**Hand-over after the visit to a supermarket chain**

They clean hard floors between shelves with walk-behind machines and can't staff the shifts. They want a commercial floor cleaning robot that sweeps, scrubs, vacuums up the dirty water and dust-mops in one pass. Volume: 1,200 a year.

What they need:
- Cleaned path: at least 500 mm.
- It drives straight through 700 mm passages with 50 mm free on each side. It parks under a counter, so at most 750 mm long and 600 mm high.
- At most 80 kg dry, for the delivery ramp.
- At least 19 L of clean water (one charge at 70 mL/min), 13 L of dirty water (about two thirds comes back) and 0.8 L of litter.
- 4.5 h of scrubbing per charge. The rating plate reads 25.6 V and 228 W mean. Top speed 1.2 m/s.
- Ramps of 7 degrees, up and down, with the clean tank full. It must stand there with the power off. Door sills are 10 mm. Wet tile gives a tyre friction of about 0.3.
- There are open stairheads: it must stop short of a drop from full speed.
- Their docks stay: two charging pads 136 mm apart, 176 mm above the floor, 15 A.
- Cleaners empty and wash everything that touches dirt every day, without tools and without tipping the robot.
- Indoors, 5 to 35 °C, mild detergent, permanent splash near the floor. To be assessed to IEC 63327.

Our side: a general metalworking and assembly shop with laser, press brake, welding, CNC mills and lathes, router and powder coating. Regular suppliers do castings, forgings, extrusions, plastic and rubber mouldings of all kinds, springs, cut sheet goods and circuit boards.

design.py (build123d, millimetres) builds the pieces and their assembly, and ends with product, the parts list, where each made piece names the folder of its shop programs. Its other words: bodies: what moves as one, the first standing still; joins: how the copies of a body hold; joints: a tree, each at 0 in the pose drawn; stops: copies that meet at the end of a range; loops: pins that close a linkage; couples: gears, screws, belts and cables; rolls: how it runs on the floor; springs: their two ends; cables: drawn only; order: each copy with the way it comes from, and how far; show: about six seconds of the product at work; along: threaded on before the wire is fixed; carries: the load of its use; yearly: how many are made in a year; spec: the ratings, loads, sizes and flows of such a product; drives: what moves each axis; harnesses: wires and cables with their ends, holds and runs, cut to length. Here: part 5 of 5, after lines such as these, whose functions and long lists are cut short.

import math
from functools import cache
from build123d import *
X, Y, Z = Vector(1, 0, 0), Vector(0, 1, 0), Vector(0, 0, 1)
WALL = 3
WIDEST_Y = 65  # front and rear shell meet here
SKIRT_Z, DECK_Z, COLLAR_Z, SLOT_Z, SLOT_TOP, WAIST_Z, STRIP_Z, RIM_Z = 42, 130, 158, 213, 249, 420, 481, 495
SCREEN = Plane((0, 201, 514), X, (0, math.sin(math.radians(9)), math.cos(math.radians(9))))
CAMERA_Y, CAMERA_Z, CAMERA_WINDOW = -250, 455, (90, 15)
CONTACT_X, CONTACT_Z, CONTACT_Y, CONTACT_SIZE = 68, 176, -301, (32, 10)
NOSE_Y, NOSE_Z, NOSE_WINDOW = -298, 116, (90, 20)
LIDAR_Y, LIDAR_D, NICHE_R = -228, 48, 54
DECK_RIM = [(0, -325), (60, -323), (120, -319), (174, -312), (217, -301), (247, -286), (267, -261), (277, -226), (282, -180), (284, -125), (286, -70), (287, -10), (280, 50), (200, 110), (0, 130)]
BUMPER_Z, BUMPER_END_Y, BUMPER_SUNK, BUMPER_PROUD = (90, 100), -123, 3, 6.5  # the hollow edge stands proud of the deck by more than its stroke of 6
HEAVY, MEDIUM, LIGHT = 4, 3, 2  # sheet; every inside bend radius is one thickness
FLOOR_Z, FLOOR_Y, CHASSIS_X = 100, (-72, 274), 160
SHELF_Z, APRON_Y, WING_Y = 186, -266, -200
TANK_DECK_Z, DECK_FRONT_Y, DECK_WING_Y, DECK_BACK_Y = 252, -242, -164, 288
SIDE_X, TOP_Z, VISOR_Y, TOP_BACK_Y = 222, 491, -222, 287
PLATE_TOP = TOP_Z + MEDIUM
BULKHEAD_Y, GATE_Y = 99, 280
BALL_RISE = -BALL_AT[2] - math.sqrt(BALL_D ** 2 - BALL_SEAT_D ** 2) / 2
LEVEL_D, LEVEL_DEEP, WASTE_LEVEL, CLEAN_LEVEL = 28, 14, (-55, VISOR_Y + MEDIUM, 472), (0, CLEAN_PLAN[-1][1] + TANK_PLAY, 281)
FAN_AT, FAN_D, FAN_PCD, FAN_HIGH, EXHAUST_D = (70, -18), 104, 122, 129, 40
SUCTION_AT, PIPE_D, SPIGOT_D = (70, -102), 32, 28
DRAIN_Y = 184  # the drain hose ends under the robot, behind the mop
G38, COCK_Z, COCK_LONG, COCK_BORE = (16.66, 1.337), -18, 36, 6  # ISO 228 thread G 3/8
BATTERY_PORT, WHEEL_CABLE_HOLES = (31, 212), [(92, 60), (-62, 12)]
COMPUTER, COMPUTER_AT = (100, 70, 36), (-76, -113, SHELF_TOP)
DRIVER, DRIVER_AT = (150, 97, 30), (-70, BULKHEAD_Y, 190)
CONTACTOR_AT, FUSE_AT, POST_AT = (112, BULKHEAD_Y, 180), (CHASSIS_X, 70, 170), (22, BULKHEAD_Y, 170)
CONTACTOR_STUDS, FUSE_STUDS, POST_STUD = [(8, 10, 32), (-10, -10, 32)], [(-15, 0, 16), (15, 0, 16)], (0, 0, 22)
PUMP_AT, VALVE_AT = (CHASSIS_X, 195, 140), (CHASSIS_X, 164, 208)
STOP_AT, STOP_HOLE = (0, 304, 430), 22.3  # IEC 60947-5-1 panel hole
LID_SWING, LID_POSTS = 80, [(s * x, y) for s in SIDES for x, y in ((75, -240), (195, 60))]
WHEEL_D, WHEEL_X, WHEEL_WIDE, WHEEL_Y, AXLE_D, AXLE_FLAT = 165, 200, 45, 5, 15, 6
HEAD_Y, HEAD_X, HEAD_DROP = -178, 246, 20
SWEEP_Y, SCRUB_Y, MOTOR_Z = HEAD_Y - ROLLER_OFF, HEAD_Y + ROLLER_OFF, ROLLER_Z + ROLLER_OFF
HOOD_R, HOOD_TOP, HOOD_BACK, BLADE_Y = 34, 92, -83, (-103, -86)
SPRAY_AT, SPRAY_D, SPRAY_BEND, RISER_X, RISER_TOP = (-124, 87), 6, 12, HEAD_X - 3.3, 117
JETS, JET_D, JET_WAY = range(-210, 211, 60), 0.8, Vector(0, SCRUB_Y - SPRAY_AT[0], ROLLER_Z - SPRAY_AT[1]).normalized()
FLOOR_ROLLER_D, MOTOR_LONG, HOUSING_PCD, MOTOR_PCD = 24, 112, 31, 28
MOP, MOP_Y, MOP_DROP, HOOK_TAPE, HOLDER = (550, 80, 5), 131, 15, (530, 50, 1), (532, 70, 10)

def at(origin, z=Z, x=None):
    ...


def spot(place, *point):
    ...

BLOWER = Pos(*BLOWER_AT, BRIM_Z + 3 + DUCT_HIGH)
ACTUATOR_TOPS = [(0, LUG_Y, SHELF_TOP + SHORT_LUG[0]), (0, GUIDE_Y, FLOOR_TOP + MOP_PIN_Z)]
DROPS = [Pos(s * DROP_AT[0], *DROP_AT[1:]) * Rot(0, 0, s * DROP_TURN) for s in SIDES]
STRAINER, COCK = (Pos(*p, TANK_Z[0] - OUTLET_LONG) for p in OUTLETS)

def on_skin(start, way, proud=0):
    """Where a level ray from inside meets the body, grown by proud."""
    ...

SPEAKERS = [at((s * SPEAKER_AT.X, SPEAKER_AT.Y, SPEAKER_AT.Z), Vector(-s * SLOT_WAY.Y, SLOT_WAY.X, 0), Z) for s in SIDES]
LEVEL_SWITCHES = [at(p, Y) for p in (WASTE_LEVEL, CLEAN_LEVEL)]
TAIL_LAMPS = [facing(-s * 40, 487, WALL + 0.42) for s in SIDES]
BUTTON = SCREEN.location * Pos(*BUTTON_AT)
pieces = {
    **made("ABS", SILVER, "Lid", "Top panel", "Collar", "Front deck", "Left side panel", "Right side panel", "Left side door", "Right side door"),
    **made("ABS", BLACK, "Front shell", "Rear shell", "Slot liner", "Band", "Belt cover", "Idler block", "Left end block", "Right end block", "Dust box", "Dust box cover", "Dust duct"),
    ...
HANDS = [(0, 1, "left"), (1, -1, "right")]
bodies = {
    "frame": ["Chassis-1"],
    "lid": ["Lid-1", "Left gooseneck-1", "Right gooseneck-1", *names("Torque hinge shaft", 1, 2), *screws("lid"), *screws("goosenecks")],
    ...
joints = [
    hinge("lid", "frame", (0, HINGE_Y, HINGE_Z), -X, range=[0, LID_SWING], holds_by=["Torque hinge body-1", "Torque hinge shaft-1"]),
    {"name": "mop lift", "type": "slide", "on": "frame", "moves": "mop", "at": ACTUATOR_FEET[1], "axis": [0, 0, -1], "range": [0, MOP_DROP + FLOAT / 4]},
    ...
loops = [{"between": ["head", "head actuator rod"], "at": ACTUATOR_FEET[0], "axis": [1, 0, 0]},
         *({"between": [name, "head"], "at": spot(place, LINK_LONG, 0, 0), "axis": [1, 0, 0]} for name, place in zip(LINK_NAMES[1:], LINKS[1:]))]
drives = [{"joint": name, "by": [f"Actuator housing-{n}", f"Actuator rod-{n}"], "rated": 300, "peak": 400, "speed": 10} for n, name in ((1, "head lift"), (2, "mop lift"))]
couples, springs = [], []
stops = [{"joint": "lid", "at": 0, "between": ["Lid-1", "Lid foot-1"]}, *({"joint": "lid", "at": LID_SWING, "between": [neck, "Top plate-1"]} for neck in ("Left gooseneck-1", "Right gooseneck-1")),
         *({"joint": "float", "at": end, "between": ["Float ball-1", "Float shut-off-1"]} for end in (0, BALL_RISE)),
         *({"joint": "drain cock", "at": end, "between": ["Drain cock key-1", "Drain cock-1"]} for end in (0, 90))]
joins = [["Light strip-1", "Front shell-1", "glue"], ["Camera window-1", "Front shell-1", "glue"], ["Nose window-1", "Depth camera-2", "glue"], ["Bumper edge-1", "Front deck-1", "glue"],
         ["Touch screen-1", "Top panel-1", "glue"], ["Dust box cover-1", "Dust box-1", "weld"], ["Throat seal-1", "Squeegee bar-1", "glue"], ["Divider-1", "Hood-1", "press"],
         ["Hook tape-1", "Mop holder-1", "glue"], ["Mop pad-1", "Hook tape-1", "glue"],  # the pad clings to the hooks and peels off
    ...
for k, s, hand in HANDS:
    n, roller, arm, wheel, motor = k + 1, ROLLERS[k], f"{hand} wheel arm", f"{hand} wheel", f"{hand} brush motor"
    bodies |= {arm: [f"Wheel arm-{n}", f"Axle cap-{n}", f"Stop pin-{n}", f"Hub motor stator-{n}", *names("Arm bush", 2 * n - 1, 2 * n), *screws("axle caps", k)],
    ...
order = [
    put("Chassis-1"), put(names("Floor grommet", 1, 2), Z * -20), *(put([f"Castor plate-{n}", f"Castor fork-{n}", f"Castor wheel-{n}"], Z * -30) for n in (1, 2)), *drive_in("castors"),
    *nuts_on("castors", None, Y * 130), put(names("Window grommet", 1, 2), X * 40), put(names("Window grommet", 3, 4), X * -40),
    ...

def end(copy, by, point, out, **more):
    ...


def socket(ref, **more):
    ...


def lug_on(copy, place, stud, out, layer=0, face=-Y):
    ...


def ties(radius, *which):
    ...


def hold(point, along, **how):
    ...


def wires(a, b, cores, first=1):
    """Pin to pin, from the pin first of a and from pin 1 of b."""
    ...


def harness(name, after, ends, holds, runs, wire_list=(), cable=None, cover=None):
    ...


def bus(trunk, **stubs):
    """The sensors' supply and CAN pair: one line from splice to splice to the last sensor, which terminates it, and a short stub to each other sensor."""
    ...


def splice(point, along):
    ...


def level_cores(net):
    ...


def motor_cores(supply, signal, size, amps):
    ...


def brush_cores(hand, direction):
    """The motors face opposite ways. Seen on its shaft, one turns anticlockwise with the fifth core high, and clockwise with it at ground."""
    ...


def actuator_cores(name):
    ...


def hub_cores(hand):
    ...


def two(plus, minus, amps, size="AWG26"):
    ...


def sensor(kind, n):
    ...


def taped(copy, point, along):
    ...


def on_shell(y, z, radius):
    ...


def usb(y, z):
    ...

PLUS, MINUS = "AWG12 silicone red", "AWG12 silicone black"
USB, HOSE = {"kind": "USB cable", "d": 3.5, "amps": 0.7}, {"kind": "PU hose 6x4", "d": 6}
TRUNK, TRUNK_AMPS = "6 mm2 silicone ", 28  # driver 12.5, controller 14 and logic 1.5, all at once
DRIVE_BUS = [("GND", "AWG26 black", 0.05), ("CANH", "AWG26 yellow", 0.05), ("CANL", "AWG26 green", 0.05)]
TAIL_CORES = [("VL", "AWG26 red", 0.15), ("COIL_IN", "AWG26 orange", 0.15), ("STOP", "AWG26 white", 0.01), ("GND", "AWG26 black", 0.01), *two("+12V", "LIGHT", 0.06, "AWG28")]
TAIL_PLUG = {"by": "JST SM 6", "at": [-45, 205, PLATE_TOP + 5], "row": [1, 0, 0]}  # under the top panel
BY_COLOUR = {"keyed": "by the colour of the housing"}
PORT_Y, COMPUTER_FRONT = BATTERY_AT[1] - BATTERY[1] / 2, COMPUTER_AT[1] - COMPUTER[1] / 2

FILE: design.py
harnesses = [
    harness("Battery lead", "Battery-1", {"battery": end("Battery-1", "XT90", (38, PORT_Y, 224), -Y, row=[-1, 0, 0]), "fuse": lug_on("Main fuse-1", FUSE_AT, FUSE_STUDS[1], Z, face=X),
                                          "post": lug_on("Minus post-1", POST_AT, POST_STUD, Z)},
            ties(2.7, "trunk"), [["battery", 80, [62, 60, 236], "trunk", 135, [138, 57, 224], [160, 55, 214], [180, 68, 206], "fuse"], ["battery", 58, "post"]],
            [["BAT", "battery.1", "fuse.1", TRUNK + "red", TRUNK_AMPS], ["GND", "battery.2", "post.1", TRUNK + "black", TRUNK_AMPS]]),
    harness("Fuse link", "Main fuse-1", {"fuse": lug_on("Main fuse-1", FUSE_AT, FUSE_STUDS[0], Vector(0, -0.6, 0.8), face=X), "contactor": lug_on("Contactor-1", CONTACTOR_AT, CONTACTOR_STUDS[0], X)},
            {}, [["fuse", 75, [172, 43, 197], [158, 48, 202], "contactor"]], [["VB", "fuse.1", "contactor.1", TRUNK + "red", TRUNK_AMPS]]),
    harness("Battery data lead", "Battery-1", {"board": socket("J15", **BY_COLOUR), "battery": end("Battery-1", "JST XH 3", (18, PORT_Y, 227), -Y, row=[1, 0, 0])},
            {"driver": taped("Wheel driver-1", (-45, BULKHEAD_Y - DRIVER[2] - 1.4, 230), X)}, [["battery", 100, [8, 68, 230], "driver", 115, [-90, 58, 222], "board"]], wires("board", "battery", DRIVE_BUS), cover="twisted"),
    harness("Driver supply", "Main fuse-1", {"driver": end("Wheel driver-1", "XT60", (-6, 84, 194), X, row=[0, 0, 1], keyed="it reaches no other socket"), "contactor": lug_on("Contactor-1", CONTACTOR_AT, CONTACTOR_STUDS[1], -X),
                                             "post": lug_on("Minus post-1", POST_AT, POST_STUD, X, 1)},
            {}, [["driver", 95, [60, 74, 188], "contactor"], ["driver", 73, [44, 80, 182], "post"]], [["VM", "contactor.1", "driver.1", PLUS, 12.5], ["GND", "post.1", "driver.2", MINUS, 12.5]]),
    harness("Controller supply", "Controller board-1", {"board": socket("J1"), "live": lug_on("Contactor-1", CONTACTOR_AT, CONTACTOR_STUDS[0], -X, 1),
                                                        "switched": lug_on("Contactor-1", CONTACTOR_AT, CONTACTOR_STUDS[1], Vector(-0.8, 0, 0.6), 1), "post": lug_on("Minus post-1", POST_AT, POST_STUD, Vector(-0.6, 0, 0.8), 2)},
            {"fork": hold((-18, 54, 216), X)}, [["board", 59, [-48, 44, 212], "fork"], ["fork", 135, [50, 60, 205], "live"], ["fork", 125, [50, 58, 198], "switched"], ["fork", 58, [2, 62, 202], "post"]],
            [["VB", "live.1", "board.1", "AWG12 silicone orange", 1.5], ["VM", "switched.1", "board.2", PLUS, 14], ["GND", "post.1", "board.4", MINUS, 15.5]]),
    harness("Charging lead", "Battery-1", {"battery": end("Battery-1", "XT60", (42, PORT_Y, 206), -Y, row=[1, 0, 0], keyed="pins, where the outlet has sockets"),
                                           **{hand: end(f"Contact carrier-{k + 1}", "bullet", (s * CONTACT_X, APRON_Y, CONTACT_Z - 5), Y) for k, s, hand in HANDS}},
            {**ties(2, "charge 1"), **ties(3.5, "charge 2", "charge 3"), "fork": hold((100, -190, 172), Vector(0.6, 0.8, 0))},
            [["battery", 150, [60, 66, 214], [120, 54, 198], "charge 3", 138, [134, -45, 182], "charge 2", 95, "fork", 75, "left"], ["fork", 115, "charge 1", 85, "right"]],
            [["CHARGE+", "left.1", "battery.1", "AWG14 silicone red", 15], ["CHARGE-", "right.1", "battery.2", "AWG14 silicone black", 15]]),
    harness("Left wheel lead", "@bulkhead", {"motor": end("Hub motor stator-1", "lead", (CHASSIS_X, WHEEL_Y, WHEEL_D / 2), -X), "driver": end("Wheel driver-1", "Mini-Fit 2x6", (-6, 82, 148), X, row=[0, 1, 0], fitted_in_place=True)},
            {"floor": hold((*WHEEL_CABLE_HOLES[0], FLOOR_Z + 2), Z, by="Floor grommet-1"), **ties(3.5, "left wheel")},
            [["motor", 130, [110, 15, 72], [94, 48, 72], "floor", 80, [88, 78, 138], "left wheel", 61, "driver"]], wires("driver", "motor", hub_cores("L")), cover="sleeve"),
    harness("Right wheel lead", "@bulkhead", {"motor": end("Hub motor stator-2", "lead", (-CHASSIS_X, WHEEL_Y, WHEEL_D / 2), X), "driver": end("Wheel driver-1", "Mini-Fit 2x6", (-62, 69, 148), -Y, row=[1, 0, 0], fitted_in_place=True)},
            {"floor": hold((*WHEEL_CABLE_HOLES[1], FLOOR_Z + 2), Z, by="Floor grommet-2")}, [["motor", 125, [-90, 10, 68], "floor", 75, "driver"]], wires("driver", "motor", hub_cores("R")), cover="sleeve"),
    harness("Driver bus", "Controller board-1", {"board": socket("J9"), "driver": end("Wheel driver-1", "JST PH 3", (-110, 69, 205), -Y, row=[1, 0, 0])}, {}, [["board", 65, "driver"]],
            wires("board", "driver", DRIVE_BUS), cover="twisted"),
    harness("Fan lead", "Controller board-1", {"board": socket("J2", **BY_COLOUR), "fan": end("Suction fan-1", "lead", (FAN_AT[0] - FAN_D / 2, FAN_AT[1], 218), -X)}, {}, [["board", 70, "fan"]],
            wires("board", "fan", motor_cores("VFAN", "FAN", "AWG18", 6))),
    harness("Left brush lead", "Controller board-1", {"board": socket("J3", **BY_COLOUR), "motor": end("Brush motor-1", "lead", (HEAD_X - MOTOR_LONG, HEAD_Y + 12, MOTOR_Z + 8), -X)}, ties(2.5, "left brush 1", "left brush 2"),
            [["motor", 55, "left brush 1", 160, [42, -126, 138], "left brush 2", 60, "board"]], wires("board", "motor", brush_cores("BL", "BL_DIR"))),
    harness("Right brush lead", "Controller board-1", {"board": socket("J4", **BY_COLOUR), "motor": end("Brush motor-2", "lead", (MOTOR_LONG - HEAD_X, HEAD_Y + 12, MOTOR_Z + 8), X)}, ties(2.5, "right brush 1", "right brush 2"),
            [["motor", 55, "right brush 1", 150, [-30, -132, 138], "right brush 2", 65, "board"]], wires("board", "motor", brush_cores("BR", "GND"))),
    harness("Blower lead", "Controller board-1", {"board": socket("J14", **BY_COLOUR), "blower motor": end("Dust blower-1", "lead", spot(BLOWER, -20, 0, 34), -X)}, ties(1.8, "blower"),
            [["board", 135, [20, -70, 168], "blower", 120, [20, -195, 168], [12, -220, 148], "blower motor"]], wires("board", "blower motor", motor_cores("VDUST", "DUST", "AWG22", 1.7)[:3])),
    harness("Head lift lead", "Controller board-1", {"board": socket("J5", **BY_COLOUR), "actuator": end("Actuator housing-1", "lead", Vector(ACTUATOR_TOPS[0]) + Vector(-9, 22, -50), -X)}, {}, [["board", 85, "actuator"]],
            wires("board", "actuator", actuator_cores("HEAD"))),
    harness("Mop lift lead", "Controller board-1", {"board": socket("J12", **BY_COLOUR), "actuator": end("Actuator housing-2", "lead", Vector(ACTUATOR_TOPS[1]) + Vector(0, -21, -9), Z)}, {}, [["board", 84, [-10, 15, 188], "actuator"]],
            wires("board", "actuator", actuator_cores("MOP"))),
    harness("Water loom", "Controller board-1", {"board": socket("J11"), "pump": end("Water pump-1", "lead", spot(at(PUMP_AT, X), -36, 0, 20), -Y), "valve": end("Solenoid valve-1", "lead", spot(at(VALVE_AT, X), 0, -12, 32), -Z),
                                                 "coil": end("Contactor-1", "lead", (100, 76, 200), Z)},
            {"fork": hold((70, 46, 232), X), **ties(1.3, "water")}, [["board", 140, [0, 40, 222], "fork", 145, [150, 58, 224], [165, 68, 215], "water", 90, [167, 122, 165], "pump"], ["fork", 64, [92, 52, 232], [100, 72, 226], "coil"], ["water", 105, [166, 132, 184], [180, 160, 174], "valve"]],
            [*wires("board", "pump", two("VA", "PUMP", 0.25)), *wires("board", "valve", two("VA", "VALVE", 0.15), 3), *wires("board", "coil", two("COIL_IN", "COIL", 0.15), 5)]),
    harness("Computer lead", "Controller board-1", {"board": socket("J8"), "computer": end("Computer-1", "Micro-Fit 2x3", (-98, COMPUTER_FRONT + COMPUTER[1], 207), Y, row=[1, 0, 0])}, {}, [["board", 70, "computer"]],
            wires("board", "computer", [*two("VS", "GND", 1.3, "AWG22"), *DRIVE_BUS[1:], ("SENSE_H", "AWG26 white", 0.05), ("SENSE_L", "AWG26 blue", 0.05)]), cover="twisted"),
    harness("Lidar lead", "Computer-1", {"computer": end("Computer-1", "JST GH 4", (-45, COMPUTER_FRONT, 200), -Y, row=[1, 0, 0]), "lidar": end("Lidar-1", "JST GH 4", (-10, LIDAR_Y + 26, 198), Y, row=[1, 0, 0])}, {},
            [["computer", 65, "lidar"]], wires("computer", "lidar", [("VBUS", "AWG28 red", 0.4), ("D-", "AWG28 white", 0.01), ("D+", "AWG28 green", 0.01), ("GND", "AWG28 black", 0.4)]), cover="twisted"),
    harness("Speaker lead", "@slot", {"computer": end("Computer-1", "JST PH 4", (-72, COMPUTER_FRONT, 208), -Y, row=[1, 0, 0]),
                                      **{hand: end(f"Loudspeaker-{k + 1}", "lead", spot(SPEAKERS[k], 0, 0, 5), (Plane(SPEAKERS[k]).z_dir - s * X).normalized()) for k, s, hand in HANDS}},
            {"niche": hold((0, -176, 228), X, by="tape", on="Slot liner-1")}, [["computer", 50, "right"], ["computer", 90, [-50, -168, 220], "niche", 100, [70, -174, 230], "left"]],
            [*wires("computer", "left", two("SPK_L+", "SPK_L-", 0.5)), *wires("computer", "right", two("SPK_R+", "SPK_R-", 0.5), 3)]),
    harness("Nose loom", "Controller board-1", {"board": socket("J6"), "right": sensor("Range sensor", 2), "left": sensor("Range sensor", 1), "side": sensor("Range sensor", 3), "outer": sensor("Line laser", 2), "inner": sensor("Line laser", 1),
                                                **{hand + " drop": end(f"Drop sensor-{k + 1}", "lead", spot(DROPS[k], 0, 6, -6), Plane(DROPS[k]).y_dir) for k, _, hand in HANDS},
                                                "bumper": end("Bumper edge-1", "lead", (0, DECK_RIM[0][1] + BUMPER_SUNK, sum(BUMPER_Z) / 2 - 1), Y),
                                                "a": splice((-100, -205, 172), Y), "b": splice((105, -212, 162), X), "c": splice((222, -102, 205), Z), "d": splice((212, -110, 292), Z)},
            {**ties(1.3, "nose 1", "nose 2", "nose 3", "left deck"), "apron": taped("Shelf-1", (-10, APRON_Y + MEDIUM + 1, 128), Z),
             **{hand + " tape": taped("Front deck-1", (s * 178, -219, DECK_Z - WALL - 1.3), X) for _, s, hand in HANDS}},
            [*([joint, 110, [s * 142, -205, 145], [s * 152, -208, 124], hand + " tape", 60, hand + " drop"] for joint, (_, s, hand) in zip("ba", HANDS)),
             ["board", 110, "nose 1", 38, "a", 50, "right"], ["a", 135, [-60, -240, 160], [-14, -256, 150], "apron", 98, [-4, -266, 96], "bumper"], ["a", 110, [-70, -212, 174], "nose 2", 115, "b", 48, "left"],
             ["b", 90, "nose 3", 130, [212, -180, 178], [220, -135, 190], "c", 95, [200, -76, 212], "side"], ["c", 75, [186, -104, 234], "left deck", 60, [216, -106, 258], "d", 34, "outer"], ["d", 125, [202, -126, 336], [172, -166, 341], "inner"]],
            [*bus(["board", "a", "b", "c", "d", "inner"], a=["right", "right drop"], b=["left", "left drop"], c=["side"], d=["outer"]), *wires("board", "bumper", two("EDGE", "GND", 0.01, "AWG28"), 5)], cover="twisted"),
    harness("Brow loom", "Controller board-1", {"board": socket("J7"), "side": sensor("Range sensor", 4), "outer": sensor("Line laser", 4), "inner": sensor("Line laser", 3), "light": {"board": "Light board-1", "ref": "J1"},
                                                "level": end("Level switch-1", "lead", spot(LEVEL_SWITCHES[0], -LEVEL_D / 2, 0, 4), -X), "a": splice((-195, -60, 208), X), "b": splice((-212, -110, 292), Z)},
            {**ties(1.5, "right deck"), "shell": on_shell(-122, 400, 1.6), "plate": hold((-201, -125, TOP_Z - 1.2), Vector(-0.4, 0.92, 0), tie="Top plate-1"), "top": hold((-212, -110, 462), Z),
             "brow": taped("Front shell-1", on_skin((-155, 0, 473), -Y, -WALL - 1.6), Vector(0.74, -0.67, 0))},
            [["board", 105, [-140, -42, 205], "a", 95, [-214, -30, 205], "side"], ["a", 70, [-182, -90, 232], "right deck", 65, [-216, -98, 258], "b", 34, "outer"], ["b", 130, [-202, -126, 336], [-172, -166, 341], "inner"],
             ["b", 118, "shell", 70, "top", 39, "plate", 57, "light"], ["top", 120, [-192, -148, 473], "brow", 102, [-112, -218, 474], "level"]],
            [*bus(["board", "a", "b", "inner"], a=["side"], b=["outer"]), *wires("board", "light", two("+12V", "LIGHT", 0.12, "AWG28"), 5), *wires("board", "level", level_cores("WASTE"), 7)], cover="twisted"),
    harness("Rear loom", "Controller board-1", {"board": socket("J10", fitted_in_place=True), "plug": TAIL_PLUG | {"out": list(-Y), "mates": "Tail loom.plug", "fitted_in_place": True},
                                                "button": end("Power button-1", "JST XH 2", spot(BUTTON, -8, 0, -11), -X, row=[0, 1, 0]), "level": end("Level switch-2", "lead", Vector(CLEAN_LEVEL) + Vector(0, 5, LEVEL_D / 2), Z)},
            {**ties(2, "rear 1", "rear 2", "rear 3"), "plate": taped("Top plate-1", (22, 190, PLATE_TOP + 1.8), Y),
             "back": taped("Clean tank-1", (-102, 283.7, 300), X), "groove": taped("Clean tank-1", (-10, 248.5, 350), Z), "high": taped("Clean tank-1", (-10, 247.3, 445), Z)},
            [["board", 130, [-140, 46, 205], [-164, 62, 211], "rear 1", 68, "rear 2", 85, "rear 3", 145, [-190, 262, 256], [-165, 268, 290], "back", 145, [-24, 280, 316], "groove", 80, "level"],
             ["groove", 100, "high", 140, [-4, 256, 497], [18, 235, 498], "plate", 110, [45, 160, 502], "button"], ["plate", 120, [0, 158, 499], [-40, 165, 499], "plug"]],
            [*wires("board", "plug", TAIL_CORES), *wires("board", "button", [("VL", "AWG26 red", 1.6), ("VS", "AWG26 brown", 1.6)], 7), *wires("board", "level", level_cores("CLEAN"), 9)]),
    harness("Tail loom", "@rear shell", {"plug": TAIL_PLUG | {"out": list(Y), "mates": "Rear loom.plug"}, "stop": end("Emergency stop button-1", "lead", Vector(STOP_AT) + Vector(-10, -20, 0), -X), "lamps": splice((-60, 286, 483), X) | {"row": list(Z), "pitch": 4},
                                         **{hand: end(f"Tail lamp-{k + 1}", "lead", spot(TAIL_LAMPS[k], s * 6, 0, 2.5), Plane(TAIL_LAMPS[k]).x_dir * s, row=list(Z), pitch=4) for k, s, hand in HANDS}},
            {"shell": taped("Rear shell-1", on_skin((-36, WIDEST_Y, 458), Y, -WALL - 1.5), Z), "middle": taped("Rear shell-1", on_skin((25, WIDEST_Y, 485), Y, -WALL - 1.1), X),
             **{hand + " tape": taped("Rear shell-1", on_skin((s * 105, WIDEST_Y, 485), Y, -WALL - 1.1), Vector(s, -0.11, 0)) for _, s, hand in HANDS}},
            [["plug", 90, [-45, 270, 498], [-48, 284, 494], "lamps", 45, "shell", 50, "stop"], ["lamps", 90, "middle", 85, "left tape"], ["lamps", 50, "right tape"], *([hand + " tape", 113, [s * 165, 264, 487], hand] for _, s, hand in HANDS)],
            [*wires("plug", "stop", TAIL_CORES[:4]), *wires("plug", "lamps", TAIL_CORES[4:], 5), *(wire for _, _, hand in HANDS for wire in wires("lamps", hand, two("+12V", "LIGHT", 0.03, "AWG28")))]),
    harness("Nose camera cable", "Depth camera-2", {"computer": usb(-124, 200), "camera": end("Depth camera-2", "USB-C", (-45, APRON_Y - 12, NOSE_Z), -X, row=[0, 1, 0])}, ties(1.8, "nose 4"),
            [["computer", 125, [-178, -136, 188], [-166, -168, 172], "nose 4", 150, [-114, -228, 140], [-102, -258, 117], "camera"]], cable=USB),
    harness("Top camera cable", "@slot", {"computer": usb(-106, 210), "camera": end("Depth camera-1", "USB-C", (-45, VISOR_Y - 12, CAMERA_Z + 1), -X, row=[0, 1, 0], after="@top plate")},
            {**ties(1.8, "camera deck"), "low": on_shell(-108, 335, 1.8), "high": on_shell(-108, 405, 1.8), "brow": taped("Front shell-1", on_skin((-130, 0, 461), -Y, -WALL - 2.6), Vector(0.87, -0.5, 0)),
             "bend": taped("Front shell-1", on_skin((0, -155, 455), -X, -WALL - 2.6), Vector(0.5, -0.84, 0.2))},
            [["computer", 70, "camera deck", 110, [-226, -110, 268], "low", 75, "high", 90, [-208, -118, 440], "bend", 100, "brow", 70, "camera"]], cable=USB),
    harness("Screen cable", "@slot", {"computer": usb(-88, 210), "screen": end("Touch screen-1", "USB-C", SCREEN.origin, -SCREEN.z_dir, exit=list(-SCREEN.y_dir))},
            {**ties(1.8, "screen 1", "screen 2", "screen 3"), "corner": taped("Clean tank-1", (-169, 262.6, 314), Vector(0.79, 0.55, 0.27)), "back": taped("Clean tank-1", (-65, 283.7, 325), X), "groove": taped("Clean tank-1", (10, 247.8, 410), Z)},
            [["computer", 115, [-168, -62, 222], "screen 1", 123, "screen 2", 100, "screen 3", 120, [-204, 246, 260], "corner", 115, "back", 145, [-15, 282, 346], "groove", 290, [4, 264, 480], [-2, 250, 499], [-22, 225, 499], [-26, 160, 505], [-5, 150, 506], "screen"]], cable=USB),
    harness("Tank hose", "Strainer-1", {"tank": end("Strainer-1", "fitting", spot(STRAINER, 0, 14, -13), Y), "pump": end("Water pump-1", "fitting", spot(at(PUMP_AT, X), 22, 20, 30), Z)}, {},
            [["tank", 135, [190, 198, 228], "pump"]], cable=HOSE),
    harness("Drain hose", "Drain cock-1", {"cock": end("Drain cock-1", "fitting", spot(COCK, 0, 0, -COCK_LONG), -Z), "mouth": {"by": "open", "at": [-CHASSIS_X - 9.2, DRAIN_Y, 55], "out": list(Z)}}, ties(5, "drain"),
            [["cock", 118, "drain", 62, "mouth"]], cable={"kind": "PU hose 10x8", "d": 10}),
    harness("Pump hose", "Water pump-1", {"pump": end("Water pump-1", "fitting", spot(at(PUMP_AT, X), 12, 20, 12), Z), "valve": end("Solenoid valve-1", "fitting", spot(at(VALVE_AT, X), 15, 0, 10), Y)}, {},
            [["pump", 67, "valve"]], cable=HOSE),
    harness("Head hose", "@shelf", {"valve": end("Solenoid valve-1", "fitting", spot(at(VALVE_AT, X), -15, 0, 10), -Y), "head": end("Water inlet-1", "fitting", (RISER_X, SPRAY_AT[0], RISER_TOP + 13), Z)}, ties(3, "hose", "hose 2"),
            [["valve", 55, "hose 2", 100, "hose", 234, [172, -60, 230], [196, -110, 208], [234, -126, 175], "head"]], cable=HOSE),
]

product = {
    "name": "Commercial floor cleaning robot",
    "yearly": 1200,
    "pieces": pieces,
    "bodies": bodies,
    "joins": joins,
    "joints": joints,
    "loops": loops,
    "couples": couples,
    "springs": springs,
    "stops": stops,
    "drives": drives,
    "rolls": {"along": [0, -1, 0], "wheels": [[f"{hand} {joint}", f"{piece}-{k + 1}"] for joint, piece in (("wheel", "Tyre"), ("castor wheel", "Castor wheel"), ("omni wheel", "Omni wheel")) for k, _, hand in HANDS]},
    "carries": [{"on": ["Clean tank-1"], "newtons": 216}, {"on": ["Waste tank-1"], "newtons": 147}],
    # Rails. VB: battery 25.6 V through the 30 A fuse behind the left door, 28 A with everything at its rating. VM: VB through the contactor, whose coil runs through the stop button; it feeds all that moves.
    # VA: VM through a 3 A fuse. VS: VB through a 2.5 A fuse and the power button, 1.6 A. It feeds the computer, and on the controller 12 V 2 A (lights), 5 V 1 A (sensors), 3.3 V 0.1 A (logic, potentiometers).
    # Fan (8 A fuse), brush motors (4 A each) and dust blower (3 A): their own drivers and leads. Actuators (VA): DRV8871 bridges, 1 A, lift leads. Pump and valve (VA), contactor: low-side switches, water loom.
    # Stop button and tail lamps: tail loom, plugged to the rear loom. Power button and the clean tank's level switch: rear loom. Either level switch stops the pump, and the waste tank's the fan too.
    # Bumper edge: a window comparator watches its end resistor, and opens the contactor's coil when the edge is pressed or a wire breaks.
    # Lasers, range and drop sensors (the computer's second CAN), bumper edge, light board, the waste tank's level switch: nose and brow looms. Lidar, cameras, screen, speakers: computer.
    # Charging contacts: the battery's charge port. Its BMS reports charge, current, temperature and the dock's voltage on the drives' CAN, by the battery data lead.
    "harnesses": harnesses,
    "cables": [{"d": PIPE_D + 4, "finish": "dark grey rubber", "through": [["head", [*SUCTION_AT, HOOD_TOP + 20], [0, 0, 1]], ["frame", [*SUCTION_AT, TANK_DECK_Z - 20], [0, 0, 1]]]}],
    "order": order,
    # Both rollers brush rearward: litter rises at the divider and goes over the sweeping roller into the dust box, and the water goes to the squeegee.
    "show": [{"move": {"head lift": HEAD_DROP, "mop lift": MOP_DROP, "sweeping roller": 360, "scrubbing roller": 360}, "seconds": 1.2},
             {"move": {"roll": 500, "sweeping roller": 2520, "scrubbing roller": 2520}, "seconds": 2.6, "steady": True},
             {"move": {"head lift": 0, "mop lift": 0}, "seconds": 0.8},
             {"move": {"lid": LID_SWING}, "seconds": 1},
             {"move": {"lid": 0}, "seconds": 0.8}],
    "spec": {"size": [580, 650, 550], "grams": 70000, "volts": 25.6, "watts": 228, "run_hours": 4.5,
             "flows": [{"of": "water", "bar": 1, "in": [RISER_X, SPRAY_AT[0], RISER_TOP + 11], "out": list(Vector(JETS[0], *SPRAY_AT) + JET_WAY * 2.6), "bore": 0.6},
                       {"of": "air", "bar": 0.15, "in": [*SUCTION_AT, TANK_DECK_Z - 18], "out": [*FAN_AT, FLOOR_Z + 2], "open": {"float": 0}, "shut": {"float": BALL_RISE}, "bore": 18},
                       {"of": "water", "bar": 0.03, "in": list(spot(COCK, 0, 0, 7)), "out": list(spot(COCK, 0, 0, 2 - COCK_LONG)), "open": {"drain cock": 90}, "shut": {"drain cock": 0}, "bore": 5}]},
}
